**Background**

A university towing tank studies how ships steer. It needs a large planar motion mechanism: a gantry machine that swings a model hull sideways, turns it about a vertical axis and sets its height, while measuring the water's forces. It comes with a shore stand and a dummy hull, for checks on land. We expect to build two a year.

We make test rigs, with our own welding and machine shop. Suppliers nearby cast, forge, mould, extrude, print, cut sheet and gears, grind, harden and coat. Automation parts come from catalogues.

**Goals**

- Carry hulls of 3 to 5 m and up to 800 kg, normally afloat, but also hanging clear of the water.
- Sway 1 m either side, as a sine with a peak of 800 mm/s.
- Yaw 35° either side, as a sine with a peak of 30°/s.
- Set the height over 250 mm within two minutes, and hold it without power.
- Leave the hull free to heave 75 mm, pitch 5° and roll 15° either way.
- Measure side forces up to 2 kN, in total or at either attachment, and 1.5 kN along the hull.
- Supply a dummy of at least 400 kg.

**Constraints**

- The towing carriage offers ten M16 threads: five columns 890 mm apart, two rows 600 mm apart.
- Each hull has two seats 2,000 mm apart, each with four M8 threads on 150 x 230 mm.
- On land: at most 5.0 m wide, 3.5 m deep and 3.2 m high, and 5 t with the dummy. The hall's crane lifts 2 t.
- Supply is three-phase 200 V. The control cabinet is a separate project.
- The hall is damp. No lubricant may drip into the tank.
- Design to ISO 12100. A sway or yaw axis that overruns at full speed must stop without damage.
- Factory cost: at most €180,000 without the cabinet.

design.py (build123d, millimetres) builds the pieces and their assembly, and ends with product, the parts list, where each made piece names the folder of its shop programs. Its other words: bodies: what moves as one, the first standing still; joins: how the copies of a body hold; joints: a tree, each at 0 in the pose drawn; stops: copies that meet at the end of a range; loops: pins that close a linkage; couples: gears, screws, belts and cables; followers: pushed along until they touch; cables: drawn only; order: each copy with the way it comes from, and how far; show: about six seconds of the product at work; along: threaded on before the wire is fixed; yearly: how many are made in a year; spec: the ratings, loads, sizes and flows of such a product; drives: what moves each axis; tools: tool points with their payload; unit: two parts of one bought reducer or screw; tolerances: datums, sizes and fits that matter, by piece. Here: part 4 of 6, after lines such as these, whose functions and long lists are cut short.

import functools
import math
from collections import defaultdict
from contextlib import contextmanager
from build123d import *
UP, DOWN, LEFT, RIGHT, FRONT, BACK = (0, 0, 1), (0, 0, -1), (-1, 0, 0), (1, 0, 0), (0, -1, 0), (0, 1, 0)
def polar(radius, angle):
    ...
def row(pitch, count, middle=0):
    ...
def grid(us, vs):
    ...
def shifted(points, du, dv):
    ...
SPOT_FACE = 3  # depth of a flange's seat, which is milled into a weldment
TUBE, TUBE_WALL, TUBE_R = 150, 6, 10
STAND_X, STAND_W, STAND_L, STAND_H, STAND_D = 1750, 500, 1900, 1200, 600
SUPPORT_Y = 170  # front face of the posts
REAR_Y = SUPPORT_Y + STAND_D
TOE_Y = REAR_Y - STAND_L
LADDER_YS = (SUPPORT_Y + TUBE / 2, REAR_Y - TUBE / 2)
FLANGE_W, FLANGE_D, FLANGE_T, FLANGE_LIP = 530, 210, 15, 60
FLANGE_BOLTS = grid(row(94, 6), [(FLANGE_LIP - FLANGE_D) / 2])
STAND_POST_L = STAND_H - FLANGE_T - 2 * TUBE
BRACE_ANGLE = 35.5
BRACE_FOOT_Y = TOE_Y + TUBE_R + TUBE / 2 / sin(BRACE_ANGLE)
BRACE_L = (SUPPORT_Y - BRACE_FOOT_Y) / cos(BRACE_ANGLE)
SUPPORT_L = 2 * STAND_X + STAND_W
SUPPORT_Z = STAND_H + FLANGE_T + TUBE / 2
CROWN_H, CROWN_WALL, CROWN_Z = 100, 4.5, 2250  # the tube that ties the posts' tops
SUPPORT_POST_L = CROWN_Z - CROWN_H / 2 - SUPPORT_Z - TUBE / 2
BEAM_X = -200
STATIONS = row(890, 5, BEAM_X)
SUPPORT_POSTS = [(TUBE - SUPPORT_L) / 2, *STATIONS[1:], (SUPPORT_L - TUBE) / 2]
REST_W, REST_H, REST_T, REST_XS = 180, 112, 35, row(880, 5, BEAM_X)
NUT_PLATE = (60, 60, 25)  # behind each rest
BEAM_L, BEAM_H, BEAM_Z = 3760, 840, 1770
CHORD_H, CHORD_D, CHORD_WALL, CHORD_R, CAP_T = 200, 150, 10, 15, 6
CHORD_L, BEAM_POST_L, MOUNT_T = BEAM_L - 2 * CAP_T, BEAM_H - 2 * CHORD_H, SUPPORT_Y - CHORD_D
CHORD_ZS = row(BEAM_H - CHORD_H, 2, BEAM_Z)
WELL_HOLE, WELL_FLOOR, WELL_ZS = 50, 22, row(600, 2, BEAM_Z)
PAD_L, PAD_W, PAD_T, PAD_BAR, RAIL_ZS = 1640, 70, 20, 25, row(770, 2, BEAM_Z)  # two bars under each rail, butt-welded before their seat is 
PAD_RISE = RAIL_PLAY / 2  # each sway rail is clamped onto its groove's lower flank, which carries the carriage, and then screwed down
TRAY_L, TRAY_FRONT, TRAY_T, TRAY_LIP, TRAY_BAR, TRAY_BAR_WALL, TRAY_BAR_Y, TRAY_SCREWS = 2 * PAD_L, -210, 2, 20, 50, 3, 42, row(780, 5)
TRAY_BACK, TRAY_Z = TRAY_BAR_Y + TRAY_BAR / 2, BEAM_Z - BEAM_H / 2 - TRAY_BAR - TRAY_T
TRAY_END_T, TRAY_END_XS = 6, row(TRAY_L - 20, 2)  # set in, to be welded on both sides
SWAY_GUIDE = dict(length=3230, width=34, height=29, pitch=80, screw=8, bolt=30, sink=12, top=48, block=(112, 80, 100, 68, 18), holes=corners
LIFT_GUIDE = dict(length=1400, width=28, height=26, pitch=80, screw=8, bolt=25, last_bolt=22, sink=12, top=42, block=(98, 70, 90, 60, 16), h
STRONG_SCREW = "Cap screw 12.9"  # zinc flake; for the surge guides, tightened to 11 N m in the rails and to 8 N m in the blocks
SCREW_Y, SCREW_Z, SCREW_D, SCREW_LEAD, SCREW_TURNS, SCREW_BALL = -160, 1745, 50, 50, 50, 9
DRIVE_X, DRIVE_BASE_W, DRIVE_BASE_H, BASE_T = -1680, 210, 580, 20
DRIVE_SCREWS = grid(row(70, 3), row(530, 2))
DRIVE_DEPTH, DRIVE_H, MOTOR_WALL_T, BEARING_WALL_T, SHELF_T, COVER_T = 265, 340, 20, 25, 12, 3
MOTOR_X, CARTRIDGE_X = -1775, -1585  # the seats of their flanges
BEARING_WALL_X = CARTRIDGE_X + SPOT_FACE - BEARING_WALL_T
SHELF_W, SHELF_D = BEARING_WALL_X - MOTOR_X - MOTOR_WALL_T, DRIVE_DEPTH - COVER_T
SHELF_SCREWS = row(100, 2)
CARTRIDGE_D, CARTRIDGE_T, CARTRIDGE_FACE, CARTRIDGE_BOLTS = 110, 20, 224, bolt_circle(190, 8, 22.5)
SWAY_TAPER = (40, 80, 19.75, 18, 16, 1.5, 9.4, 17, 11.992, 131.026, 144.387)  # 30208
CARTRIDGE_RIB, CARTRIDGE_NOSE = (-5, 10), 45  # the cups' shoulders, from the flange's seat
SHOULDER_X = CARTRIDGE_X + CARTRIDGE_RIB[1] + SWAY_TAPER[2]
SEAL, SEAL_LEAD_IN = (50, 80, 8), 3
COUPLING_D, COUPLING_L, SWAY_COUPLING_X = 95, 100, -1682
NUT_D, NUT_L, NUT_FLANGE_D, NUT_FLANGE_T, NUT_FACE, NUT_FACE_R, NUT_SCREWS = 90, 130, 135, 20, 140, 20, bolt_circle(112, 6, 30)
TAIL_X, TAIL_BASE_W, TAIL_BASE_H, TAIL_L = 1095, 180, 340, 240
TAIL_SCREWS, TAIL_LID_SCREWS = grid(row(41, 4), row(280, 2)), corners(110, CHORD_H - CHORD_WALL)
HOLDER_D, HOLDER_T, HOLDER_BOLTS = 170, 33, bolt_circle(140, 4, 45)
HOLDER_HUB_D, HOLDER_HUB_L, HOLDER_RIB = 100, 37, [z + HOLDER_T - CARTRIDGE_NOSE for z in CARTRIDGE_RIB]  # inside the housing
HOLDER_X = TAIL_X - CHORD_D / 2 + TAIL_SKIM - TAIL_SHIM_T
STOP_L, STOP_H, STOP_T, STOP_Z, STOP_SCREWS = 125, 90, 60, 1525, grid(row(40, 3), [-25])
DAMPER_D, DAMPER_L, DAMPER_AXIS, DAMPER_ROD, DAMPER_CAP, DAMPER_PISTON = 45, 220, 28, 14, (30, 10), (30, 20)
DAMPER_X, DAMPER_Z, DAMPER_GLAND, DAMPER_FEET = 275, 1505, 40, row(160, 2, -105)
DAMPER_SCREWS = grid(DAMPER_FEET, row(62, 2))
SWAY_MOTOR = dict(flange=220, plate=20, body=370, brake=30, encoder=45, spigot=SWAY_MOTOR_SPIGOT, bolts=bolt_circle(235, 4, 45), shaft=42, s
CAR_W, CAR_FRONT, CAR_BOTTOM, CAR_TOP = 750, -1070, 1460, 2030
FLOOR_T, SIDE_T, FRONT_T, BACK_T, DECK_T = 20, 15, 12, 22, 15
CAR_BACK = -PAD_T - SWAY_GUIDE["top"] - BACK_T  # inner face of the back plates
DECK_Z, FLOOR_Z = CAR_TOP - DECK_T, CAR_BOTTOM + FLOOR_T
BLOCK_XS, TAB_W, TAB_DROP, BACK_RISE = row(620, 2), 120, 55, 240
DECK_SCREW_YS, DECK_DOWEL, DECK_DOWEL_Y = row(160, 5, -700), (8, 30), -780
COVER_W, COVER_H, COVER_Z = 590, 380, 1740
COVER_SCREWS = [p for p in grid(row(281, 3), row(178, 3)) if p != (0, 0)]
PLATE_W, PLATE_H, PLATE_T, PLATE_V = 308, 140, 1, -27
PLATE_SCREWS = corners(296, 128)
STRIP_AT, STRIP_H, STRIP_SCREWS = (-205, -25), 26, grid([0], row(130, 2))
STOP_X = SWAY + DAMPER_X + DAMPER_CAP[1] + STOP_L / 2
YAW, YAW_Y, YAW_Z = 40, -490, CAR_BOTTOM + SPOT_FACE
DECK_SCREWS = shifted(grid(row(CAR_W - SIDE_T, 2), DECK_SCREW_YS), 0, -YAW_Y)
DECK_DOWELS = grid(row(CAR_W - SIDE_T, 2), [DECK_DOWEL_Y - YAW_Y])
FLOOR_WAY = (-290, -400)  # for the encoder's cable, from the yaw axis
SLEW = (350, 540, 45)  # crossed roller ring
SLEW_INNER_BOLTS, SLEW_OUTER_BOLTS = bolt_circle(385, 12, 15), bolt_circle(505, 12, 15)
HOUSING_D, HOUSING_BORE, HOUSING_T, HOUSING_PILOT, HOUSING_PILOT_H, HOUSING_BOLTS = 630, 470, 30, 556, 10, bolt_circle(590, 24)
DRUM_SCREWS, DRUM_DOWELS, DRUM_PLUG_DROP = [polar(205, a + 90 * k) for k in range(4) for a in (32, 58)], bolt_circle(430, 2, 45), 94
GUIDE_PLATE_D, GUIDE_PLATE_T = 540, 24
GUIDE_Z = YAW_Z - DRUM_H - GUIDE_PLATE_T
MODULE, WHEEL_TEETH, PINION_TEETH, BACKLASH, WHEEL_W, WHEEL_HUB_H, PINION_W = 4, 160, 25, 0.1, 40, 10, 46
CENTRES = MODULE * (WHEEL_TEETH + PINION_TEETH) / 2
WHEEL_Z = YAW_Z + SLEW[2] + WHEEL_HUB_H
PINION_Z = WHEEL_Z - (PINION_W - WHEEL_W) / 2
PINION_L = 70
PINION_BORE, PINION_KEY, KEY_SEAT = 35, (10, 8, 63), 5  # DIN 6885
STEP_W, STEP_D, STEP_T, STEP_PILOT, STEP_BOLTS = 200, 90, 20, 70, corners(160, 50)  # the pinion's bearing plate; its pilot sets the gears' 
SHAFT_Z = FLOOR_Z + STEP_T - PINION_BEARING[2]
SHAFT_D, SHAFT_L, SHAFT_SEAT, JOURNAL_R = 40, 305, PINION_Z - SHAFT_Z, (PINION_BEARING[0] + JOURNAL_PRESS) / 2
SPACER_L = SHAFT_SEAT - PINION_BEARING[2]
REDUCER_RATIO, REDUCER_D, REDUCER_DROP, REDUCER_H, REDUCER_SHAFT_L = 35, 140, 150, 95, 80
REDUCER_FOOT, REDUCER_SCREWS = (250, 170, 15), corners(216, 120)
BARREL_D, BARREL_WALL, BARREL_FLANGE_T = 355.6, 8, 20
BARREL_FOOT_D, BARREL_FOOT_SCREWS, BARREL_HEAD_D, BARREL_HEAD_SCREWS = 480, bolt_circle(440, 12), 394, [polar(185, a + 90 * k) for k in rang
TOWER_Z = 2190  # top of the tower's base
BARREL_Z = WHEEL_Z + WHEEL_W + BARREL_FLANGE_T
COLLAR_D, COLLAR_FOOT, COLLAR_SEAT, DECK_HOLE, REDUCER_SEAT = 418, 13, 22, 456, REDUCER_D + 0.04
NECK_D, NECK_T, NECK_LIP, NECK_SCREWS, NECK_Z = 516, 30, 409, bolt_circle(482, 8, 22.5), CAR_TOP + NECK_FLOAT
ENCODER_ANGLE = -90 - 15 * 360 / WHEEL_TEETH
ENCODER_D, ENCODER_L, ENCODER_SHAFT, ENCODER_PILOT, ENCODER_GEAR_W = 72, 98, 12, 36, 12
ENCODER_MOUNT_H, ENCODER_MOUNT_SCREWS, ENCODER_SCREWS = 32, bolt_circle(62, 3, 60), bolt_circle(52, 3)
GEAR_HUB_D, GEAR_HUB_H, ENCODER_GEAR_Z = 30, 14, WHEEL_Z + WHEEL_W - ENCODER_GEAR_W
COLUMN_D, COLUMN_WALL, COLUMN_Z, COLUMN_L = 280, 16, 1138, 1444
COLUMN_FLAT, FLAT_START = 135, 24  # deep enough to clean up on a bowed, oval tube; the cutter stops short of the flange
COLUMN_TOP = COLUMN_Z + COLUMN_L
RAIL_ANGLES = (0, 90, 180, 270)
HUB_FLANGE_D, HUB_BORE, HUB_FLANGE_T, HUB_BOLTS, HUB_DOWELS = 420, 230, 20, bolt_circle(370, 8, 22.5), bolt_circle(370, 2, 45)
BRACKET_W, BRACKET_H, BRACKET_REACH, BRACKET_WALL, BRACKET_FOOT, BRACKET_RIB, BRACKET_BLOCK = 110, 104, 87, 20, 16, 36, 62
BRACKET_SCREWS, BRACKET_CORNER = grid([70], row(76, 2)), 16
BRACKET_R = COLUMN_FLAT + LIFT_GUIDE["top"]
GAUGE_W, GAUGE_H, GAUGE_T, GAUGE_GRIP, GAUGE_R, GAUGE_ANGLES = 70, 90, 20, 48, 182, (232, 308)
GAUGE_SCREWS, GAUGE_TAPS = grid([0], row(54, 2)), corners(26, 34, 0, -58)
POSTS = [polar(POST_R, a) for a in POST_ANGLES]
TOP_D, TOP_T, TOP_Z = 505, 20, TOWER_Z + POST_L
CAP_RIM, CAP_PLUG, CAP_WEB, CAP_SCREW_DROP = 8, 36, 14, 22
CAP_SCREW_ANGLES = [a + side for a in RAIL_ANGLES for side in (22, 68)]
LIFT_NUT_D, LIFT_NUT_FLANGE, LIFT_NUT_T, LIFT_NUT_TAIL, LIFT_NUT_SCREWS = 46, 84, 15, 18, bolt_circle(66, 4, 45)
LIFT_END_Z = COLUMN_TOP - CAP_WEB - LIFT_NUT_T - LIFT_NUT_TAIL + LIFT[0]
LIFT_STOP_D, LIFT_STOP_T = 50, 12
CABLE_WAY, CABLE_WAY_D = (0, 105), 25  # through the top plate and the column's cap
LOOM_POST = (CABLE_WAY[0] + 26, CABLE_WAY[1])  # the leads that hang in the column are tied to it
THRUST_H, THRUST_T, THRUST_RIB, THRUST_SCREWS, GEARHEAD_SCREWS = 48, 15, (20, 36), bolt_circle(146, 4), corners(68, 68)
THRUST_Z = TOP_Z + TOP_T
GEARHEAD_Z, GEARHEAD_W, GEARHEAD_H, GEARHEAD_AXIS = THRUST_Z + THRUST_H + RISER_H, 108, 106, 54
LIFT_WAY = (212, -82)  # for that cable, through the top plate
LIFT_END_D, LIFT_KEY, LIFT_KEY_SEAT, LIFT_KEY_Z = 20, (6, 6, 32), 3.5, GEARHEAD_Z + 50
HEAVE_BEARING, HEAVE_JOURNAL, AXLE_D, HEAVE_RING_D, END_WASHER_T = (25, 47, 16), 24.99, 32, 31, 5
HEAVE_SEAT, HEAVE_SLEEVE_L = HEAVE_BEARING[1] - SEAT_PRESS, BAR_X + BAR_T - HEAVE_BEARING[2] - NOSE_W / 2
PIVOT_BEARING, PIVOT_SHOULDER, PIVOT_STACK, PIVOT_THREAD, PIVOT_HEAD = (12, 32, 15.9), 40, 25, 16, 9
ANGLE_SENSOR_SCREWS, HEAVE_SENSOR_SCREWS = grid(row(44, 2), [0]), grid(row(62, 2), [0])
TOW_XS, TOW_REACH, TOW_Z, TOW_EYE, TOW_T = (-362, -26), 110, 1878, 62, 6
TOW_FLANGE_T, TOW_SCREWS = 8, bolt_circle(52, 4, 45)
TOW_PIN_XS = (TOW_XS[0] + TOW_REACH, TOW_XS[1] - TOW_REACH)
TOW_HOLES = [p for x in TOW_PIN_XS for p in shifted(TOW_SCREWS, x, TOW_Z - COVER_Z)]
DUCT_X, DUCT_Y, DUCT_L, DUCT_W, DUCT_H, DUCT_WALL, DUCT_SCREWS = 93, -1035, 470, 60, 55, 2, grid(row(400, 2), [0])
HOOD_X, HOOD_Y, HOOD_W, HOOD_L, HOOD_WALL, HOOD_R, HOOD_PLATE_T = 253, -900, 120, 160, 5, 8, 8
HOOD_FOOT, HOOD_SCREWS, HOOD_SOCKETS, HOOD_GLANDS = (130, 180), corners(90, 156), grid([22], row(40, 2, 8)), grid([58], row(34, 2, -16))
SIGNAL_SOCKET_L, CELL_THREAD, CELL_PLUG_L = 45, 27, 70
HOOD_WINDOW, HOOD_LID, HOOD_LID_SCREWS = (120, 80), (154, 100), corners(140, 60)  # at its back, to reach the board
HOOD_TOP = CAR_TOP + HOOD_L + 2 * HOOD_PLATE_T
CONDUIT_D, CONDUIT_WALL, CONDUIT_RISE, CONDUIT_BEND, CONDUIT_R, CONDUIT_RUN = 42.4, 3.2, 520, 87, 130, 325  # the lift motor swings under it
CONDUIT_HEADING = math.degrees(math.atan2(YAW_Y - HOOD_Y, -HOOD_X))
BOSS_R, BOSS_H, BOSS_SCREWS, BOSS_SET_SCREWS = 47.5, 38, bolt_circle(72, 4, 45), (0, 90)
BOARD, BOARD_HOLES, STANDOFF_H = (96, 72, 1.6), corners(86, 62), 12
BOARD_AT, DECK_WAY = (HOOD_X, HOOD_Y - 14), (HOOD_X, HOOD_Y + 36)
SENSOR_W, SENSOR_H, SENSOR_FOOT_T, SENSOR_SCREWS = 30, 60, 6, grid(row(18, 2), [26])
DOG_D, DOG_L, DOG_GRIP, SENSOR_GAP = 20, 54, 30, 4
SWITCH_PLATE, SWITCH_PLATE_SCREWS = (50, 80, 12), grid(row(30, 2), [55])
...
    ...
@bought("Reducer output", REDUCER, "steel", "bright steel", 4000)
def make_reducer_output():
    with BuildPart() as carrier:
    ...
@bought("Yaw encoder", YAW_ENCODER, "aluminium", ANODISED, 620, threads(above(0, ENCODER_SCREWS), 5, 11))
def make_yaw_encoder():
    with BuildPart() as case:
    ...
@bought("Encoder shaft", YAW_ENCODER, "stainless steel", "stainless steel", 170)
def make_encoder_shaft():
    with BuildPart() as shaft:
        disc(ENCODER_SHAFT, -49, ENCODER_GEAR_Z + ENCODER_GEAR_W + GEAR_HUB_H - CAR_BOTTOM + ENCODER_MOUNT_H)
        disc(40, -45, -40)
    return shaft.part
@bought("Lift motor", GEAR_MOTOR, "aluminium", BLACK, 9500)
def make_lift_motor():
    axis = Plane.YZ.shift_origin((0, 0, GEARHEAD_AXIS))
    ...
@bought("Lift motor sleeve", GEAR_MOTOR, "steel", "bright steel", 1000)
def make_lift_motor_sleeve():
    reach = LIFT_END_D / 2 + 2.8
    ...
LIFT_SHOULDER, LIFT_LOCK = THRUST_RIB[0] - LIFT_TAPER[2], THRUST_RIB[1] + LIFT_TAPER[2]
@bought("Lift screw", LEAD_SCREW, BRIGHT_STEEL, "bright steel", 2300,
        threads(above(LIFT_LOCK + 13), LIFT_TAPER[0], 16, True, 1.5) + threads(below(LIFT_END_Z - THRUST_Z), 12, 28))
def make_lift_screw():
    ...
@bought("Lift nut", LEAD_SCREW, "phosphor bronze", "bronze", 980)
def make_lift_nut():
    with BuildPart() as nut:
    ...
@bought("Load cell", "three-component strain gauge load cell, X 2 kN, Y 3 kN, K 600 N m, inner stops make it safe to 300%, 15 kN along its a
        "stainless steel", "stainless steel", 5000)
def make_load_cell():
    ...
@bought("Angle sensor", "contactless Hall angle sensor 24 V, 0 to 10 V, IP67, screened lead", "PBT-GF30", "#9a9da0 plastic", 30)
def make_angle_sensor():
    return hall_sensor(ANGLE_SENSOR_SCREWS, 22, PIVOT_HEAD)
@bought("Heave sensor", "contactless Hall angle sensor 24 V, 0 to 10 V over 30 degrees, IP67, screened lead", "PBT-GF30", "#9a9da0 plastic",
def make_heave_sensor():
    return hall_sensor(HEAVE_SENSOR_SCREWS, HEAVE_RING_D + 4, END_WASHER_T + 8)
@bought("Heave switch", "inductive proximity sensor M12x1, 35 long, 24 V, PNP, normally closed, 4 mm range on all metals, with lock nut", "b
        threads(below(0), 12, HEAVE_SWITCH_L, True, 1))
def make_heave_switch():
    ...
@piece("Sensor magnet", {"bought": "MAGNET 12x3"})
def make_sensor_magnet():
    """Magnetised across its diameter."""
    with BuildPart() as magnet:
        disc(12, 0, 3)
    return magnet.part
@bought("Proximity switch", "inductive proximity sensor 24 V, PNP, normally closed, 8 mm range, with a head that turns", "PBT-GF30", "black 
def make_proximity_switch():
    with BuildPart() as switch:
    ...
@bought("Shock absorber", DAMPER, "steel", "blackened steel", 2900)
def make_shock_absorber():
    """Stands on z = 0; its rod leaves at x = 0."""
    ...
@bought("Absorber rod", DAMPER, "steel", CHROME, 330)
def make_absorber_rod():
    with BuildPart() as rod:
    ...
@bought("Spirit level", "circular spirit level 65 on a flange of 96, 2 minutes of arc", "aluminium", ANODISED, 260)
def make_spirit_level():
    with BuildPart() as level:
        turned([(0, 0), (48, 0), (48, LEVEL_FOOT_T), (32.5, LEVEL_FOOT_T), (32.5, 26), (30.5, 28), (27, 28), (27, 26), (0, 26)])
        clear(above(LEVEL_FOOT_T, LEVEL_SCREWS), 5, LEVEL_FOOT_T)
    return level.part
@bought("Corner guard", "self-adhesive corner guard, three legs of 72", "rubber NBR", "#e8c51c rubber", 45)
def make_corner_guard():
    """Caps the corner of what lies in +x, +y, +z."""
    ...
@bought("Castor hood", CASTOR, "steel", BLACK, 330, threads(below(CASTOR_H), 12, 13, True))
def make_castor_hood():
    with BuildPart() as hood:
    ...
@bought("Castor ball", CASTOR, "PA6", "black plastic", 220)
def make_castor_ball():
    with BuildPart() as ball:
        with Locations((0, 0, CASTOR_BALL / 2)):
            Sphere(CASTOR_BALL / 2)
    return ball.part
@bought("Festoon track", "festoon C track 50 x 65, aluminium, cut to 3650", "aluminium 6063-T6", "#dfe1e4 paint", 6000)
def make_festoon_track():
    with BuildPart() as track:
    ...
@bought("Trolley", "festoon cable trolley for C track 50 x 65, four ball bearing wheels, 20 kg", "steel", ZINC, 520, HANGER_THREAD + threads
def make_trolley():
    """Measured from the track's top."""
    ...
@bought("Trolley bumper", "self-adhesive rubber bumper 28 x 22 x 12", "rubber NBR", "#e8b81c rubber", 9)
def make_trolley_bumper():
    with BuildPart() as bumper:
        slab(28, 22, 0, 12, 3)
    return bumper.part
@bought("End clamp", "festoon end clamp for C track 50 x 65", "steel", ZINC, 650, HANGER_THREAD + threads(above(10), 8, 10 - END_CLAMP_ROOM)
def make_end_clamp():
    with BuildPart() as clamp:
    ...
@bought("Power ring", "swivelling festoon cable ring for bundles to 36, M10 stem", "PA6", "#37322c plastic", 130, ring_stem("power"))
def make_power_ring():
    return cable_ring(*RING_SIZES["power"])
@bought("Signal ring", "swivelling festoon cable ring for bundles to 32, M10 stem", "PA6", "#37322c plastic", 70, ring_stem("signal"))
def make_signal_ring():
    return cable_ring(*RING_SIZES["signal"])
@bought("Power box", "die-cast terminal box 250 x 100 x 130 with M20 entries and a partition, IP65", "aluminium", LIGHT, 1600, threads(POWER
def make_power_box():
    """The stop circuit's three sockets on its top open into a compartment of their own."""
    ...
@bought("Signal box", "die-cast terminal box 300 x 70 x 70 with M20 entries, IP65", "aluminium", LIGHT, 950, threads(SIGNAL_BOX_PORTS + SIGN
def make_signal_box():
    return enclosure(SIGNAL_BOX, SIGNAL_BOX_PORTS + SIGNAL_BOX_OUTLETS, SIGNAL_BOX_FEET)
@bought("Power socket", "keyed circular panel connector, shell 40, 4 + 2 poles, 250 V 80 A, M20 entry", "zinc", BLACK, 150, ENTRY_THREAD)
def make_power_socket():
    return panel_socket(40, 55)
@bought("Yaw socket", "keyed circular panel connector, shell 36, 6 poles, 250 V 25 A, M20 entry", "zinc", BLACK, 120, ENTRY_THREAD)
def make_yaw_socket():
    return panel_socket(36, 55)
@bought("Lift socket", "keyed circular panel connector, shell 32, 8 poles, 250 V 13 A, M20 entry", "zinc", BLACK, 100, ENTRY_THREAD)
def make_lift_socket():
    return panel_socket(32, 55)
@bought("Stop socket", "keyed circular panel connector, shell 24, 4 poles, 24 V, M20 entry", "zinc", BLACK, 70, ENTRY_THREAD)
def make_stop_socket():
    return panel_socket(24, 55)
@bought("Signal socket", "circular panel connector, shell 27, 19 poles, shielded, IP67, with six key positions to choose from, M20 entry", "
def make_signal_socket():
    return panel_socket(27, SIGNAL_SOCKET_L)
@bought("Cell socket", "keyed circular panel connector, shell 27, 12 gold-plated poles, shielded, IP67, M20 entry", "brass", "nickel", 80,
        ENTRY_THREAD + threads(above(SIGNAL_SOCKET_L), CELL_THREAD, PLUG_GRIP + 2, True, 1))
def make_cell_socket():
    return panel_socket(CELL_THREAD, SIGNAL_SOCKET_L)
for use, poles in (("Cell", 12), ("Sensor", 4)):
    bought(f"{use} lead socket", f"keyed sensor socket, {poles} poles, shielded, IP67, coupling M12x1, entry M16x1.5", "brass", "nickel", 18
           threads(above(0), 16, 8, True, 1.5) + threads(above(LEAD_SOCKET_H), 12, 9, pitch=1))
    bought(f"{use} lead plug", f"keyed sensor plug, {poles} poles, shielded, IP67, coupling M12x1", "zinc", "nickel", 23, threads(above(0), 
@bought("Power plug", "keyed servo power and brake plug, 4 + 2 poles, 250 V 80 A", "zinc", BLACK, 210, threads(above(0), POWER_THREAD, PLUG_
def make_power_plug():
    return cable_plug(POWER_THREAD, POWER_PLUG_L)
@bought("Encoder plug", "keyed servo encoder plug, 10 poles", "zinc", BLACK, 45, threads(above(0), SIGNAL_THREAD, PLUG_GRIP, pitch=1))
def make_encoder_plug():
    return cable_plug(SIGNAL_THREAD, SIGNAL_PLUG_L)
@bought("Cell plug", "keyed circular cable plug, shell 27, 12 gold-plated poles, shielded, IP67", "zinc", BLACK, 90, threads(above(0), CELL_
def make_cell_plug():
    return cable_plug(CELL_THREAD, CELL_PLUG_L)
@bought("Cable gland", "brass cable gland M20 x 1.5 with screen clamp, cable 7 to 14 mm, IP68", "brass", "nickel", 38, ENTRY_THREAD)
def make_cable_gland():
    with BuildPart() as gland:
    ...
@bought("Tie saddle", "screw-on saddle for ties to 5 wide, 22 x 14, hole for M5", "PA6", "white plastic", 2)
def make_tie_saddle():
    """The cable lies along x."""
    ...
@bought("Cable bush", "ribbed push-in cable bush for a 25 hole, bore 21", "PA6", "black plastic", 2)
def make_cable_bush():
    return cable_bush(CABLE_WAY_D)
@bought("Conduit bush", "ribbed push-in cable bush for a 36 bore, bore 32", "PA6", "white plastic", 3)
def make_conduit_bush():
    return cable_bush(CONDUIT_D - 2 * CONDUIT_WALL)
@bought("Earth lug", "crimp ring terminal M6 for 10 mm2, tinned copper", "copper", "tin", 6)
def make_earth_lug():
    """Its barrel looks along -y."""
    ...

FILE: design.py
@bought("Duct", "slotted wiring duct 60 x 55, cut to 470", "PVC", "#a4a8ad plastic", 190)
def make_duct():
    with BuildPart() as duct:
        slab(DUCT_L, DUCT_W, 0, DUCT_H)
        slab(DUCT_L, DUCT_W - 2 * DUCT_WALL, DUCT_WALL, DUCT_H, mode=Mode.SUBTRACT)
        slab(DUCT_L, 1.6, DUCT_H - 6, DUCT_H - 3, centres=grid([0], row(DUCT_W, 2)), mode=Mode.SUBTRACT)
        with BuildSketch(Plane.XZ):
            for z, high in ((12, 9), (26, 14), (40, 9)):
                with Locations(*grid(row(21.5, 21), [z])):
                    Rectangle(8, high)
        extrude(amount=DUCT_W, both=True, mode=Mode.SUBTRACT)
        clear(above(DUCT_WALL, DUCT_SCREWS), 5, DUCT_WALL)
    return duct.part


@bought("Duct lid", "snap-on lid for wiring duct 60, cut to 470", "PVC", "#a4a8ad plastic", 70)
def make_duct_lid():
    with BuildPart() as lid:
        slab(DUCT_L, DUCT_W + 3, -5.5, 1.5)
        slab(DUCT_L, DUCT_W + 0.2, -3.1, 0, mode=Mode.SUBTRACT)
        slab(DUCT_L, DUCT_W - 1, -5.5, 0, mode=Mode.SUBTRACT)
    return lid.part


@bought("Terminal strip", "terminal strip, 12 poles, 24 V, with two M5 inserts", "PA6", "grey plastic", 120, threads(below(0, STRIP_SCREWS), 5, 10))
def make_terminal_strip():
    """Behind the front cover."""
    with BuildPart() as strip:
        slab(30, 146, 0, 14)
        slab(30, 8, 14, STRIP_H, centres=grid([0], row(9.5, 12)))
        drill(below(0, STRIP_SCREWS), 5, 10)
    return strip.part


@bought("Standoff", "male-female hexagon standoff M3 x 12 + 6, 5.5 across flats, brass", "brass", "brass", 2.67, threads(above(-0.75), 3, 5.25, True) + threads(above(STANDOFF_H), 3, 6))
def make_standoff():
    flats = 5.5
    with BuildPart() as standoff:
        disc(1.18 * flats, 0, STANDOFF_H)
        chamfer(standoff.edges().filter_by(GeomType.CIRCLE), 0.08 * flats)
        polygon_bar(flats, 6, 0, STANDOFF_H, Mode.INTERSECT, Plane.XY.rotated((0, 0, 30)))
        drill(above(STANDOFF_H), 3, 6)
        turned([(0, 0), (1.175, 0), (1.175, -0.75), (1.5, -0.75), (1.5, -5.7), (1.2, -6), (0, -6)])
    return standoff.part


# ---------------------------------------------------------------- places, bodies, joins and order of assembly

PLACES, BODIES, JOINS, ORDER = defaultdict(list), defaultdict(list, frame=[]), [], []
BENCHES = [ORDER]

def copy_of(name, body, place):
    kind, _, size = name.rpartition(" ")
    if kind in FASTENERS:
        grade = {"material": ALLOY_STEEL, "finish": ZINC} if kind == STRONG_SCREW else {"finish": "stainless steel"}
        PIECES.setdefault(name, {"bought": f"{FASTENERS[kind]} {size}", **grade})
    PLACES[name].append(place)
    BODIES[body].append(f"{name}-{len(PLACES[name])}")
    return BODIES[body][-1]


def step(copies, way, travel):
    BENCHES[-1].append({"put": list(copies), "from": list(way), "travel": travel})


def by_path(*moves):
    """The last step's way is not straight: these are its moves, from its place outward."""
    BENCHES[-1][-1] = {"put": BENCHES[-1][-1]["put"], "path": [[travel * v for v in way] for way, travel in moves]}


def way_of(place):
    return tuple(round(v, 6) + 0.0 for v in Plane(place).z_dir)


def put(name, body, places, way=None, travel=80):
    """Copies that come in from one way, or each along its own z."""
    copies, ways = [copy_of(name, body, place) for place in places], [way or way_of(place) for place in places]
    for each in dict.fromkeys(ways):
        step([copy for copy, own in zip(copies, ways) if own == each], each, travel)
    return copies


def put_one(name, body, place, way=None, travel=80):
    return put(name, body, [place], way, travel)[0]


def put_unit(parts, place, way=None, travel=100):
    """The parts of one bought unit, each on its own body."""
    copies = [copy_of(name, body, place) for name, body in parts]
    step(copies, way or way_of(place), travel)
    return copies


def put_bearing(name, fixed, turning, place, way=None, travel=100):
    return put_unit([(f"{name} outer", fixed), (f"{name} inner", turning)], place, way, travel)


def fasten(body, size, length, places, kind="Cap screw", travel=None):
    """Screws are of class A4-80 unless their kind names another; all but those of covers and earth lugs go in with medium threadlocker."""
    return put(f"{kind} M{size}x{length}", body, places, travel=travel or length + size + 3)


def fasten_singly(body, size, length, places, kind="Cap screw"):
    """Screws that are each brought to their hole from another side."""
    for place in places:
        fasten(body, size, length, [place], kind)


def join(how, copy, *others):
    JOINS.extend([copy, other, how] for other in others)


def weld_on(name, body, place, way, *others, travel=80):
    copy = put_one(name, body, place, way, travel)
    join("weld", copy, *others)  # MAG fillet welds
    return copy


@contextmanager
def aside(name, way, travel):
    """What is built on a bench and then brought in as one."""
    BENCHES.append([])
    yield
    steps = BENCHES.pop()
    BENCHES[-1].append({"group": name, "steps": steps})
    step(["@" + name], way, travel)


def put_switch(body, place):
    put_one("Proximity switch", body, place, travel=20)
    fasten(body, 5, 16, on(place, SENSOR_SCREWS, SENSOR_FOOT_T))


def put_dogs(body, places):
    put("Switch dog", body, places, travel=20)
    fasten(body, 6, 40, [place * Pos(0, 0, DOG_GRIP) for place in places], travel=70)


def put_bush(body, place, plate, name="Cable bush"):
    join("press", put_one(name, body, place, travel=15), plate)


def put_saddles(body, places):
    put("Tie saddle", body, places, travel=15)
    fasten(body, 5, 10, [place * Pos(0, 0, SADDLE_FLOOR) for place in places], "Button screw", 25)


def put_earth(body, places):
    put("Earth lug", body, places)
    fasten(body, 6, 12, [place * Pos(0, 0, LUG_T) for place in places])


def mitred_frame(side, end, x, y0, width, z):
    """Two sides along y and two ends along x; its rear is flush with the stands'."""
    sides = [put_one(side, "frame", at(x + way[0] * (width - TUBE) / 2, (y0 + REAR_Y) / 2, z, up, BACK), UP, 200) for way, up in ((LEFT, UP), (RIGHT, DOWN))]
    ends = [weld_on(name, "frame", at(x, y, z, up), way, *sides, travel=200) for name, y, up, way in zip(end, (y0 + TUBE / 2, LADDER_YS[1]), (DOWN, UP), (FRONT, BACK))]
    return sides, ends


def flange_places(x, z):
    reach = FLANGE_D / 2 - FLANGE_LIP
    return [at(x, SUPPORT_Y + reach, z), at(x, REAR_Y - reach, z, along=LEFT)]


def erect_stand(x):
    sills, ends = mitred_frame("Stand sill", ["Stand end"] * 2, x, TOE_Y, STAND_W, TUBE / 2)
    weld_on("Stand tie", "frame", at(x, LADDER_YS[0], TUBE / 2), UP, *sills, travel=200)
    lines = row(STAND_W - TUBE, 2, x)
    posts = [[weld_on("Stand post", "frame", at(u, y, TUBE + STAND_POST_L / 2, RIGHT, UP), UP, sill) for y in LADDER_YS] for u, sill in zip(lines, sills)]
    sides, ends = mitred_frame("Frame side", ["Stand end"] * 2, x, SUPPORT_Y, STAND_W, STAND_H - FLANGE_T - TUBE / 2)
    for u, sill, side, pair in zip(lines, sills, sides, posts):
        join("weld", side, *pair)
        run, rise = polar(BRACE_L / 2, BRACE_ANGLE)
        weld_on("Stand brace", "frame", at(u, BRACE_FOOT_Y + run, TUBE + rise, RIGHT, (0, *polar(1, BRACE_ANGLE))), (0, *polar(1, BRACE_ANGLE + 90)), sill, pair[0], travel=200)
    for place, end in zip(flange_places(x, STAND_H - FLANGE_T), ends):
        weld_on("Stand flange", "frame", place, UP, end)


def weld_support():
    _, chords = mitred_frame("Frame side", ["Support front chord", "Support rear chord"], 0, SUPPORT_Y, SUPPORT_L, SUPPORT_Z)
    middle = SUPPORT_Y + STAND_D / 2
    for x in SUPPORT_POSTS[1:-1]:
        weld_on("Support tie", "frame", at(x, middle, SUPPORT_Z, UP, BACK), UP, *chords, travel=200)
    posts = [[weld_on("Support post", "frame", at(x, y, SUPPORT_Z + (TUBE + SUPPORT_POST_L) / 2, RIGHT, UP), UP, lower) for x in SUPPORT_POSTS] for y, lower in zip(LADDER_YS, chords)]
    _, crowns = mitred_frame("Crown side", ["Crown chord"] * 2, 0, SUPPORT_Y, SUPPORT_L, CROWN_Z)
    for crown, ladder in zip(crowns, posts):
        join("weld", crown, *ladder)
    for x in SUPPORT_POSTS[1:-1]:
        weld_on("Crown tie", "frame", at(x, middle, CROWN_Z, UP, BACK), UP, *crowns, travel=200)
    for x in (-STAND_X, STAND_X):
        for place, lower in zip(flange_places(x, STAND_H), chords):
            weld_on("Stand flange", "frame", place, DOWN, lower)
    for x, post in zip(STATIONS, posts[0]):
        for z in WELL_ZS:
            weld_on("Mount pad", "frame", at(x, SUPPORT_Y, z, FRONT), FRONT, post)
    for tube, z in ((chords[0], SUPPORT_Z), (crowns[0], CROWN_Z)):
        for x in REST_XS:
            weld_on("Rest nut plate", "frame", at(x, SUPPORT_Y, z, FRONT), FRONT, tube)


def weld_beam():
    middle = CHORD_D / 2
    lower = put_one("Lower chord", "frame", at(BEAM_X, middle, CHORD_ZS[0]))
    kinds = [("Beam post", x) for x in (*STATIONS[:-1], DRIVE_X - 10)] + [("Tail post", TAIL_X), ("End post", STATIONS[-1])]
    posts = [weld_on(name, "frame", at(x, middle, BEAM_Z, LEFT, UP), UP, lower) for name, x in kinds]
    upper = weld_on("Upper chord", "frame", at(BEAM_X, middle, CHORD_ZS[1]), UP, *posts)
    for tube, z, well_z, rail_z in zip((lower, upper), CHORD_ZS, WELL_ZS, RAIL_ZS):
        for side in (LEFT, RIGHT):
            weld_on("Chord cap", "frame", at(BEAM_X + side[0] * CHORD_L / 2, middle, z, side), side, tube)
        join("weld", *[weld_on("Rail pad", "frame", at(side[0] * PAD_L / 2, 0, rail_z + PAD_RISE, FRONT, side), FRONT, tube) for side in (LEFT, RIGHT)])
        for x in STATIONS:
            weld_on("Bolt well", "frame", at(x, CHORD_D, well_z, FRONT), FRONT, tube, travel=160)


def put_guide(name, guide, fixed, moving, place, blocks, kind="Cap screw", off_centre=0):
    """A rail with the blocks that run on it; its screws may stand off centre in their holes."""
    rail = copy_of(f"{name} rail", fixed, place)
    step([rail], way_of(place), 60)
    *heads, last = on(place, grid(rail_holes(guide), [off_centre]), guide["height"] - guide["sink"])
    fasten(fixed, guide["screw"], guide["bolt"], heads, kind, travel=45)
    fasten(fixed, guide["screw"], guide.get("last_bolt", guide["bolt"]), [last], kind, travel=45)  # on the column it stays clear of the cap
    for u in blocks:
        run_on(name, guide, moving, place, u)


def run_on(name, guide, body, place, u):
    """Runs a block onto the nearer end of its rail."""
    way = Plane(place).x_dir * math.copysign(1, u)
    put_one(f"{name} block", body, place * Pos(u, 0, 0), tuple(way), (guide["length"] + guide["block"][0]) / 2 - abs(u) + 2)


BEAM_LUGS, DECK_LUG = above(BEAM_Z + BEAM_H / 2, BEAM_EARTHS), at(*DECK_EARTH, CAR_TOP)
CHORD_SADDLE_ATS, DECK_SADDLE_ATS = [at(x, CHORD_D, z, BACK) for x, z in CHORD_SADDLES], [at(x, y, CAR_TOP, along=way) for x, y, way in DECK_SADDLES]


def put_rests(z, along, bolt):
    """The blocks under the beam, or those over it."""
    rests = [at(x, SUPPORT_Y - NUT_PLATE[2], z, FRONT, along) for x in REST_XS]
    put("Beam rest", "frame", rests)
    put("Washer M24", "frame", [rest * Pos(0, 0, REST_T) for rest in rests])
    fasten("frame", 24, bolt, [rest * Pos(0, 0, REST_T + WASHERS[24][2]) for rest in rests], "Hex bolt")


def build_frame():
    for name, x in (("left stand", -STAND_X), ("right stand", STAND_X)):
        with aside(name, UP, 200):
            erect_stand(x)
    with aside("support frame", UP, 200):
        weld_support()
    holes = [place for x in (-STAND_X, STAND_X) for flange in flange_places(x, STAND_H) for place in on(flange, FLANGE_BOLTS)]
    under = [hole * Rot(180, 0, 0) for hole in holes]
    put("Washer M16", "frame", [hole * Pos(0, 0, FLANGE_T) for hole in under + holes], travel=10)
    fasten("frame", 16, 55, [hole * Pos(0, 0, FLANGE_T + WASHERS[16][2]) for hole in under], "Hex bolt", 56)
    put("Nut M16", "frame", [hole * Pos(0, 0, FLANGE_T + WASHERS[16][2]) for hole in holes], travel=22)
    put_rests(SUPPORT_Z, RIGHT, 70)
    with aside("beam", FRONT, 300):
        weld_beam()
        put_saddles("frame", CHORD_SADDLE_ATS)
    fasten("frame", 16, 40, [at(x, CHORD_D - WELL_FLOOR, z, FRONT) for x, z in grid(STATIONS, WELL_ZS)], travel=180)
    put_rests(CROWN_Z, LEFT, 60)
    for z in RAIL_ZS:
        put_guide("Sway", SWAY_GUIDE, "frame", "carriage", at(0, -PAD_T, z, FRONT), BLOCK_XS, off_centre=PAD_RISE)
    put_earth("frame", BEAM_LUGS)
    for x in SWAY_SENSOR_XS:
        place = at(x, SWAY_SENSOR_Y, SWAY_SENSOR_Z)
        put_one("Switch plate", "frame", place * Pos(0, 0, -SWITCH_PLATE[2]))
        fasten("frame", 6, 25, on(place, SWITCH_PLATE_SCREWS))
        put_switch("frame", place)


def axis_at(z, up=UP):
    """A place on the yaw axis."""
    return at(0, YAW_Y, z, up)


def pinion_at(z):
    return at(0, YAW_Y - CENTRES, z, along=FRONT)


def encoder_at(z):
    return axis_at(z) * Pos(*polar(CENTRES, ENCODER_ANGLE))


DAMPER_ATS = {f"{name} absorber": at(way[0] * DAMPER_X, CAR_BACK + BACK_T, DAMPER_Z, BACK, way) for name, way in (("left", LEFT), ("right", RIGHT))}


def weld_carriage():
    floor = put_one("Carriage floor", "carriage", axis_at(CAR_BOTTOM))
    sides = [weld_on(name, "carriage", at(x, 0, SCREW_Z, RIGHT), way, floor) for name, x, way in (("Carriage left side", -CAR_W / 2, LEFT), ("Carriage right side", CAR_W / 2 - SIDE_T, RIGHT))]
    weld_on("Carriage front", "carriage", at(0, CAR_FRONT + FRONT_T, COVER_Z, FRONT), FRONT, floor, *sides)
    weld_on("Carriage back", "carriage", at(0, CAR_BACK + BACK_T, RAIL_ZS[0], FRONT), BACK, floor, *sides)
    weld_on("Carriage back", "carriage", at(0, CAR_BACK + BACK_T, RAIL_ZS[1], FRONT, LEFT), BACK, *sides)
    dogs = [at(x, CAR_BACK + BACK_T, DOG_Z, BACK) for x in DOG_XS]
    put("Sway dog", "carriage", dogs)
    fasten("carriage", 6, 45, [place for dog in dogs for place in on(dog, SWAY_DOG_SCREWS, SWAY_DOG[2] - 7)])
    for rod, place in DAMPER_ATS.items():
        put_unit([("Shock absorber", "carriage"), ("Absorber rod", rod)], place)
        fasten("carriage", 8, 60, on(place, DAMPER_SCREWS, 2 * DAMPER_AXIS - 9))
    put_bush("carriage", axis_at(FLOOR_Z) * Pos(*FLOOR_WAY), floor)


YAW_MOTOR_AT, SWAY_MOTOR_AT = at(0, YAW_Y - CENTRES, CAR_TOP + REDUCER_H, along=LEFT), at(MOTOR_X, SCREW_Y, SCREW_Z, LEFT, UP)


def put_servo(name, motor, fixed, turning, place):
    _, rotor = put_unit([(f"{name} motor", fixed), (f"{name} rotor", turning)], place)
    fasten(fixed, 12, 35, on(place, motor["bolts"], motor["plate"]))
    for plug, socket in zip(("Power plug", "Encoder plug"), servo_sockets(motor)):
        put_one(plug, fixed, place * socket, travel=20)
    return rotor


def build_yaw():
    put_one("Yaw housing", "carriage", axis_at(YAW_Z), DOWN, 160)
    fasten("carriage", 12, 50, on(axis_at(YAW_Z - HOUSING_T, DOWN), HOUSING_BOLTS), "Hex bolt")
    put_bearing("Slewing bearing", "carriage", "tower", axis_at(YAW_Z), travel=800)
    fasten("carriage", 12, 55, on(axis_at(YAW_Z + SLEW[2] - 13), SLEW_OUTER_BOLTS))
    put_one("Pinion bearing plate", "carriage", at(0, YAW_Y - CENTRES, FLOOR_Z))
    fasten("carriage", 12, 40, below(CAR_BOTTOM, shifted(STEP_BOLTS, 0, YAW_Y - CENTRES)), "Hex bolt")
    put_one("Yaw wheel", "tower", axis_at(WHEEL_Z), travel=750)
    drum = put_one("Guide drum", "tower", axis_at(YAW_Z), DOWN, 160)
    fasten("tower", 8, 12, [axis_at(YAW_Z) * plug for plug in DRUM_PLUGS], "Button screw")
    # Drum and guide plate are a marked pair: their dowel holes are drilled and reamed through both, screwed together, before they are painted
    for dowel in put("Dowel 10x40", "tower", on(axis_at(GUIDE_Z), DRUM_DOWELS), DOWN):
        join("press", dowel, drum)
    fasten("tower", 12, 100, on(axis_at(WHEEL_Z + WHEEL_W - 13), SLEW_INNER_BOLTS))
    cams = [axis_at(WHEEL_Z + WHEEL_W) * Rot(0, 0, a) * Pos(CAM_R, 0) for a in CAM_ANGLES]
    put("Yaw cam", "tower", cams, travel=20)
    fasten("tower", 6, 40, [place for cam in cams for place in on(cam, CAM_SCREWS, DOG_GRIP)], travel=70)
    for way, along in ((RIGHT, BACK), (LEFT, FRONT)):
        put_switch("carriage", at(way[0] * (SIDE_T - CAR_W / 2), YAW_Y, YAW_SENSOR_Z, way, along))
    put_one("Guide plate", "tower", axis_at(GUIDE_Z), DOWN)
    fasten("tower", 12, 45, on(axis_at(GUIDE_Z, DOWN), DRUM_SCREWS))
    with aside("pinion and shaft", UP, 600):
        shaft = put_one("Pinion shaft", "yaw pinion", pinion_at(SHAFT_Z))
        put_one("Pinion key", "yaw pinion", pinion_at(PINION_Z) * radial(PINION_BORE / 2 - KEY_SEAT, 0, PINION_L / 2))
        put_one("Yaw pinion", "yaw pinion", pinion_at(PINION_Z), DOWN, 110)
        put_one("Pinion spacer", "yaw pinion", pinion_at(PINION_Z - SPACER_L), DOWN)
        _, inner = put_bearing("Pinion bearing", "carriage", "yaw pinion", pinion_at(SHAFT_Z), DOWN)
        join("press", inner, shaft)
    mount_z = CAR_BOTTOM - ENCODER_MOUNT_H
    with aside("yaw encoder", DOWN, 120):
        put_unit([("Yaw encoder", "carriage"), ("Encoder shaft", "yaw encoder")], encoder_at(mount_z))
        put_one("Encoder mount", "carriage", encoder_at(mount_z), travel=130)
        fasten("carriage", 5, 35, on(encoder_at(CAR_BOTTOM - 6), ENCODER_SCREWS))
    fasten("carriage", 6, 25, on(encoder_at(FLOOR_Z - 7), ENCODER_MOUNT_SCREWS))
    gear = encoder_at(ENCODER_GEAR_Z) * Rot(0, 0, ENCODER_ANGLE)
    put_one("Encoder gear", "yaw encoder", gear)
    fasten("yaw encoder", 5, 8, [gear * radial(ENCODER_SHAFT / 2 + 8, 0, ENCODER_GEAR_W + GEAR_HUB_H / 2)], "Set screw")
    with aside("barrel", UP, 700):
        foot = put_one("Barrel foot", "tower", axis_at(BARREL_Z - BARREL_FLANGE_T))
        barrel = weld_on("Barrel", "tower", axis_at(BARREL_Z), UP, foot)
        collar = weld_on("Barrel collar", "tower", axis_at(NECK_Z), UP, barrel)
    fasten("tower", 12, 35, on(axis_at(BARREL_Z), BARREL_FOOT_SCREWS))
    coupling = put_one("Yaw coupling", "yaw pinion", pinion_at(SHAFT_Z + SHAFT_L + 5))
    deck = put_one("Deck", "carriage", axis_at(DECK_Z), travel=220)
    put_bush("carriage", at(*DECK_WAY, CAR_TOP), deck)
    put_earth("carriage", [DECK_LUG])
    _, inner = put_bearing("Neck bearing", "carriage", "tower", axis_at(NECK_Z), travel=200)
    join("press", inner, collar)
    put_one("Neck bearing housing", "carriage", axis_at(CAR_TOP), travel=200)
    fasten("carriage", 8, 40, on(axis_at(CAR_TOP + NECK_T), NECK_SCREWS))
    reducer = at(0, YAW_Y - CENTRES, CAR_TOP)
    _, sleeve, output = put_unit([("Reducer case", "carriage"), ("Reducer input", "yaw rotor"), ("Reducer output", "yaw pinion")], reducer, travel=250)
    fasten("carriage", 10, 30, on(reducer, REDUCER_SCREWS, REDUCER_FOOT[2]))
    join("clamp", coupling, shaft, output)
    # Neck bearing and pinion shaft now centre the deck; it is screwed down, and its dowel holes are reamed together with the sides'
    fasten("carriage", 6, 25, on(axis_at(CAR_TOP), DECK_SCREWS))
    for dowel in put("Dowel 8x30", "carriage", on(axis_at(CAR_TOP - DECK_DOWEL[1]), DECK_DOWELS)):
        join("press", dowel, deck)
    return sleeve


def lift_rail_at(angle):
    return axis_at(0) * radial(COLUMN_FLAT, angle, COLUMN_TOP - LIFT_GUIDE["length"] / 2)


def put_brackets(z, side):
    """Four brackets on a plate's face; side is 1 above it and -1 below."""
    for angle in RAIL_ANGLES:
        place = axis_at(z) * Rot(0, 0, angle) * at(BRACKET_R, up=(0, -side, 0))
        put_one("Guide bracket", "tower", place, (*polar(1, angle), 0), 15)
        fasten("tower", 10, 35, on(place * at(BRACKET_WALL, BRACKET_BLOCK, 0, RIGHT), LIFT_GUIDE["holes"]))
        fasten("tower", 10, 35, [place * at(u, BRACKET_FOOT, v, BACK) for u, v in BRACKET_SCREWS])


def build_lift():
    middle = COLUMN_TOP - LIFT_GUIDE["length"] / 2
    put_one("Barrel head", "tower", axis_at(NECK_Z + COLLAR_SEAT))
    with aside("tower base and posts", UP, 100):
        put_one("Tower base", "tower", axis_at(TOWER_Z - GUIDE_PLATE_T))
        put_switch("tower", axis_at(0) * lift_sensor(0, TOWER_Z))
        put("Tower post", "tower", on(axis_at(TOWER_Z), POSTS))
        fasten("tower", 12, 45, on(axis_at(TOWER_Z - GUIDE_PLATE_T, DOWN), POSTS))
    fasten("tower", 10, 150, on(axis_at(TOWER_Z), BARREL_HEAD_SCREWS))  # tightened once the column's rails have clocked the base
    with aside("column", DOWN, 1400):
        flange = put_one("Column flange", "column", axis_at(COLUMN_Z - HUB_FLANGE_T))
        weld_on("Column", "column", axis_at(COLUMN_Z), UP, flange)
        for angle in RAIL_ANGLES:
            put_guide("Lift", LIFT_GUIDE, "column", "tower", lift_rail_at(angle), [])
            put_one("Lift block", "tower", lift_rail_at(angle) * Pos(GUIDE_Z - BRACKET_BLOCK - middle), UP, LIFT_GUIDE["length"])
    put_brackets(GUIDE_Z, -1)
    for angle in RAIL_ANGLES:
        run_on("Lift", LIFT_GUIDE, "tower", lift_rail_at(angle), TOWER_Z + BRACKET_BLOCK - middle)
    put_brackets(TOWER_Z, 1)
    for angle in GAUGE_ANGLES:
        place = axis_at(GUIDE_Z) * Rot(0, 0, angle) * Pos(GAUGE_R)
        put_one("Gauge block", "tower", place, DOWN, 30)
        fasten("tower", 6, 60, [place * p for p in below(-GAUGE_GRIP, GAUGE_SCREWS)], travel=108)
    with aside("lift screw and cap", UP, 380):
        cap = put_one("Column cap", "column", axis_at(COLUMN_TOP))
        put_bush("column", axis_at(COLUMN_TOP + CAP_RIM) * Pos(*CABLE_WAY), cap)
        step([copy_of("Lift nut", "column", axis_at(COLUMN_TOP - CAP_WEB)), screw := copy_of("Lift screw", "lift screw", axis_at(THRUST_Z))], DOWN, 280)
        fasten("column", 8, 30, on(axis_at(COLUMN_TOP - CAP_WEB - LIFT_NUT_T, DOWN), LIFT_NUT_SCREWS))
        put_one("Lift stop", "lift screw", axis_at(LIFT_END_Z, DOWN))
        fasten("lift screw", 12, 35, [axis_at(LIFT_END_Z - LIFT_STOP_T, DOWN)])
    fasten("column", 10, 30, [axis_at(0) * radial(COLUMN_D / 2, a, COLUMN_TOP - CAP_SCREW_DROP) for a in CAP_SCREW_ANGLES], "Button screw")
    put_dogs("column", [axis_at(0) * radial(COLUMN_D / 2, LIFT_DOG_ANGLE, COLUMN_TOP - LIFT_DOG_DROP)])
    with aside("top plate", UP, 260):
        top = put_one("Top plate", "tower", axis_at(TOP_Z))
        for way in on(axis_at(THRUST_Z), [CABLE_WAY, LIFT_WAY]):
            put_bush("tower", way, top)
        put_dogs("tower", on(axis_at(THRUST_Z), [LOOM_POST]))
        put_switch("tower", axis_at(0) * lift_sensor(1, TOP_Z))
    fasten("tower", 12, 40, on(axis_at(THRUST_Z), POSTS))
    lower = put_bearing("Lift bearing", "tower", "lift screw", axis_at(THRUST_Z + THRUST_RIB[0], DOWN), UP, 180)
    housing = put_one("Thrust housing", "tower", axis_at(THRUST_Z), travel=180)
    fasten("tower", 10, 35, on(axis_at(THRUST_Z + THRUST_T), THRUST_SCREWS))
    upper = put_bearing("Lift bearing", "tower", "lift screw", axis_at(THRUST_Z + THRUST_RIB[1]), UP, 180)
    for cup, cone in (lower, upper):
        join("press", cup, housing)
        join("press", cone, screw)
    put_one("Lift lock nut", "lift screw", axis_at(THRUST_Z + LIFT_LOCK), travel=130)
    put_one("Lift key", "lift screw", axis_at(0) * radial(LIFT_END_D / 2 - LIFT_KEY_SEAT, 0, LIFT_KEY_Z))
    put_one("Gearhead riser", "tower", axis_at(THRUST_Z + THRUST_H), travel=130)
    put_unit([("Lift motor", "tower"), ("Lift motor sleeve", "lift screw")], axis_at(GEARHEAD_Z))
    fasten("tower", 8, 140, on(axis_at(GEARHEAD_Z + GEARHEAD_H - 11), GEARHEAD_SCREWS))


HOOD_AT, COVER_AT = at(HOOD_X, HOOD_Y, CAR_TOP + HOOD_PLATE_T + HOOD_L / 2, RIGHT, UP), at(0, CAR_FRONT, COVER_Z, FRONT)
CONDUIT_AT = at(HOOD_X, HOOD_Y, HOOD_TOP) * Rot(0, 0, CONDUIT_HEADING)

def dress_carriage():
    duct_at = at(DUCT_X, DUCT_Y, CAR_TOP)
    duct = put_one("Duct", "carriage", duct_at)
    fasten("carriage", 5, 10, on(duct_at, DUCT_SCREWS, DUCT_WALL), "Button screw")
    join("snap", put_one("Duct lid", "carriage", duct_at * Pos(0, 0, DUCT_H)), duct)
    board = at(*BOARD_AT, CAR_TOP + STANDOFF_H)
    put("Standoff", "carriage", on(board, BOARD_HOLES, -STANDOFF_H))
    put_one("Sensor board", "carriage", board)
    fasten("carriage", 3, 6, on(board, BOARD_HOLES, BOARD[2]), "Button screw")
    with aside("junction hood", UP, 100):
        foot = put_one("Hood foot", "carriage", at(HOOD_X, HOOD_Y, CAR_TOP))
        hood = weld_on("Junction hood", "carriage", HOOD_AT, UP, foot)
        weld_on("Hood top", "carriage", at(HOOD_X, HOOD_Y, HOOD_TOP - HOOD_PLATE_T), UP, hood)
        put("Cable gland", "carriage", on(HOOD_AT, HOOD_GLANDS, HOOD_W / 2))
        put("Cell socket", "carriage", on(HOOD_AT, HOOD_SOCKETS, HOOD_W / 2))
        put("Cell plug", "carriage", on(HOOD_AT, HOOD_SOCKETS, HOOD_W / 2 + SIGNAL_SOCKET_L), travel=20)
        lid_at = HOOD_AT * at(0, -HOOD_W / 2, 0, FRONT)
        put_one("Hood lid", "carriage", lid_at)
        fasten("carriage", 4, 8, on(lid_at, HOOD_LID_SCREWS, COVER_T), "Button screw")
    fasten("carriage", 8, 20, above(CAR_TOP + HOOD_PLATE_T, shifted(HOOD_SCREWS, HOOD_X, HOOD_Y)))
    boss = at(HOOD_X, HOOD_Y, HOOD_TOP)
    put_one("Conduit boss", "carriage", boss)
    fasten("carriage", 6, 40, on(boss, BOSS_SCREWS, BOSS_H - 7))
    run = conduit_line().edges()[-1]
    with aside("conduit", UP, 80):
        conduit = put_one("Conduit", "carriage", CONDUIT_AT)
        put_bush("carriage", CONDUIT_AT * at(*(run @ 1), tuple(run % 1), BACK), conduit, "Conduit bush")
    fasten("carriage", 8, 25, [boss * radial(CONDUIT_D / 2 + 25, a, BOSS_H / 2) for a in BOSS_SET_SCREWS], "Set screw", 30)
    with aside("front cover", FRONT, 60):
        put_one("Front cover", "carriage", COVER_AT)
        put_one("Terminal strip", "carriage", COVER_AT * Pos(*STRIP_AT) * Rot(0, 180, 0))
        fasten("carriage", 5, 10, on(COVER_AT, shifted(STRIP_SCREWS, *STRIP_AT), COVER_T), "Button screw")
        put_one("Name plate", "carriage", COVER_AT * Pos(0, PLATE_V, COVER_T))
        fasten("carriage", 3, 6, on(COVER_AT, shifted(PLATE_SCREWS, 0, PLATE_V), COVER_T + PLATE_T), "Button screw")
    fasten("carriage", 5, 10, on(COVER_AT, COVER_SCREWS, COVER_T), "Button screw")
    put("Tow pin", "carriage", [at(x, CAR_FRONT - COVER_T, TOW_Z, FRONT) for x in TOW_PIN_XS])
    fasten("carriage", 5, 20, on(COVER_AT, TOW_HOLES, COVER_T + TOW_FLANGE_T))
    for side, along in ((-1, RIGHT), (1, BACK)):
        join("glue", put_one("Corner guard", "carriage", at(side * CAR_W / 2, CAR_FRONT, CAR_BOTTOM, along=along), FRONT), "Carriage front-1")


def screw_at(x, up=RIGHT):
    """A place on the ball screw's axis."""
    return at(x, SCREW_Y, SCREW_Z, up)


def clamp_screw_end(screw, name, place, rib, nose, way):
    """Both cups and the seal are pressed in on the bench, with the flange on the anvil. A sleeve through the open end then draws the inboard cone onto the screw.

    The bearings are packed with grease, and the lock nut preloads them with 3 kN.
    """
    outboard_at = screw_at((place * Pos(0, 0, rib[0])).position.X, way)
    with aside(name.lower(), way, 150):
        holder = put_one(name, "frame", place)
        outboard_cup = put_one("Sway bearing outer", "frame", outboard_at)
        inboard = put_bearing("Sway bearing", "frame", "sway screw", place * Pos(0, 0, rib[1]))
        seal = put_one("Shaft seal", "frame", place * Pos(0, 0, nose - 1 - SEAL[2]))
    outboard = outboard_cup, put_one("Sway bearing inner", "sway screw", outboard_at, travel=150)
    join("press", seal, holder)
    for cup, cone in (inboard, outboard):
        join("press", cup, holder)
        join("press", cone, screw)
    put_one("Sway lock nut", "sway screw", outboard_at * Pos(0, 0, SWAY_TAPER[2]))


def build_sway():
    nut_at, holder_at = screw_at(SPOT_FACE - CAR_W / 2, LEFT), screw_at(HOLDER_X, LEFT)
    step([screw := copy_of("Ball screw", "sway screw", screw_at(SHOULDER_X)), copy_of("Ball nut", "carriage", nut_at)], LEFT, 1500)
    fasten("carriage", 10, 35, on(nut_at, NUT_SCREWS, NUT_FLANGE_T))
    clamp_screw_end(screw, "Bearing cartridge", screw_at(CARTRIDGE_X), CARTRIDGE_RIB, CARTRIDGE_NOSE, LEFT)
    base_at, shelf_x = at(DRIVE_X, 0, BEAM_Z, FRONT), MOTOR_X + MOTOR_WALL_T + SHELF_W / 2
    with aside("drive housing", LEFT, 150):
        base = put_one("Drive base", "frame", base_at)
        walls = [weld_on(name, "frame", at(x, -BASE_T, BEAM_Z, RIGHT), FRONT, base) for name, x in (("Motor wall", MOTOR_X), ("Bearing wall", BEARING_WALL_X))]
        for z, way in zip(row(DRIVE_H - SHELF_T, 2, BEAM_Z - SHELF_T / 2), (DOWN, UP)):
            weld_on("Drive shelf", "frame", at(shelf_x, -BASE_T - SHELF_D / 2, z), way, *walls, travel=140)
    fasten("frame", 10, 35, on(base_at, DRIVE_SCREWS, BASE_T))  # both housings are shimmed into line with the nut
    fasten_singly("frame", 12, 40, on(screw_at(CARTRIDGE_X), CARTRIDGE_BOLTS, CARTRIDGE_T), "Hex bolt")
    coupling = put_one("Sway coupling", "sway screw", screw_at(SWAY_COUPLING_X), LEFT, 200)
    join("clamp", coupling, screw, put_servo("Sway", SWAY_MOTOR, "frame", "sway screw", SWAY_MOTOR_AT))
    cover_at = at(shelf_x, -BASE_T - SHELF_D, BEAM_Z, FRONT)
    put_one("Coupling cover", "frame", cover_at)
    fasten("frame", 5, 10, on(cover_at, grid(SHELF_SCREWS, row(DRIVE_H - SHELF_T, 2)), COVER_T), "Button screw")
    clamp_screw_end(screw, "Tail bearing holder", holder_at, HOLDER_RIB, HOLDER_T, RIGHT)
    put_one("Tail shim", "frame", screw_at(HOLDER_X))
    base_at = at(TAIL_X, 0, SCREW_Z, FRONT)
    with aside("tail housing", RIGHT, 80):
        base = put_one("Tail base", "frame", base_at)
        weld_on("Tail housing", "frame", at(TAIL_X, -BASE_T - TAIL_L / 2, SCREW_Z, along=FRONT), FRONT, base)
    by_path((RIGHT, 80), (FRONT, 1200))
    # The housing is screwed down with feelers of 0.1 at the shim. The holder's bolts then close that gap, and stretch the screw with about 3 kN
    fasten("frame", 10, 20, on(base_at, TAIL_SCREWS, BASE_T - 11))
    fasten("frame", 10, 50, on(holder_at, HOLDER_BOLTS, HOLDER_T), "Hex bolt")
    put_one("Tail lid", "frame", base_at * Pos(0, 0, BASE_T + TAIL_L))
    fasten("frame", 5, 10, on(base_at, TAIL_LID_SCREWS, BASE_T + TAIL_L + COVER_T), "Button screw")
    for x in (-STOP_X, STOP_X):
        place = at(x, 0, STOP_Z, FRONT)
        put_one("Sway stop", "frame", place)
        fasten("frame", 10, 60, on(place, STOP_SCREWS, STOP_T - 11))
    with aside("drip tray", DOWN, 80):  # its seams are welded all along, so that they hold grease
        floor, inside = put_one("Tray floor", "frame", at(0, 0, TRAY_Z)), TRAY_Z + TRAY_T
        bar = weld_on("Tray bar", "frame", at(0, TRAY_BAR_Y, inside + TRAY_BAR / 2), UP, floor)
        lip = weld_on("Tray lip", "frame", at(0, TRAY_FRONT + TRAY_T / 2, inside), UP, floor)
        for x in TRAY_END_XS:
            weld_on("Tray end", "frame", at(x, (TRAY_BACK - TRAY_BAR + TRAY_FRONT + TRAY_T) / 2, inside, along=RIGHT), UP, floor, bar, lip)
    fasten("frame", 6, 60, below(TRAY_Z, grid(TRAY_SCREWS, [TRAY_BAR_Y])))


def put_sensor(name, place, holes, screw, screw_top, fixed, turning):
    join("glue", put_one("Sensor magnet", turning, place * Pos(0, 0, screw_top), travel=10), screw)
    put_one(name, fixed, place, travel=25)
    fasten(fixed, 4, 12, on(place, holes, 4))


def put_pivot(place, housing, fixed, turning, sensor=False):
    """A bearing flush in its housing, on a shoulder screw that clamps it through a sleeve to the cross."""
    put_one("Pivot sleeve", turning, place * Pos(0, 0, -PIVOT_STACK), travel=30)
    outer, _ = put_bearing("Pivot bearing", fixed, turning, place * Pos(0, 0, -PIVOT_BEARING[2]), travel=20)
    join("press", outer, housing)
    screw = put_one("Pivot screw", turning, place, travel=60)
    if sensor:
        put_sensor("Angle sensor", place, ANGLE_SENSOR_SCREWS, screw, PIVOT_HEAD, fixed, turning)


def put_heave_pivot(place, housing, fixed, turning, sensor=False):
    """A bearing flush in its housing, on the end of a shaft; washer and screw clamp it through a sleeve."""
    put_one("Heave sleeve", turning, place * Pos(0, 0, -HEAVE_BEARING[2] - HEAVE_SLEEVE_L), travel=30)
    outer, _ = put_bearing("Heave bearing", fixed, turning, place * Pos(0, 0, -HEAVE_BEARING[2]), travel=20)
    join("press", outer, housing)
    put_one("End washer", turning, place, travel=10)
    screw, = fasten(turning, 8, 20, [place * Pos(0, 0, END_WASHER_T)])
    if sensor:
        put_sensor("Heave sensor", place, HEAVE_SENSOR_SCREWS, screw, END_WASHER_T + 8, fixed, turning)
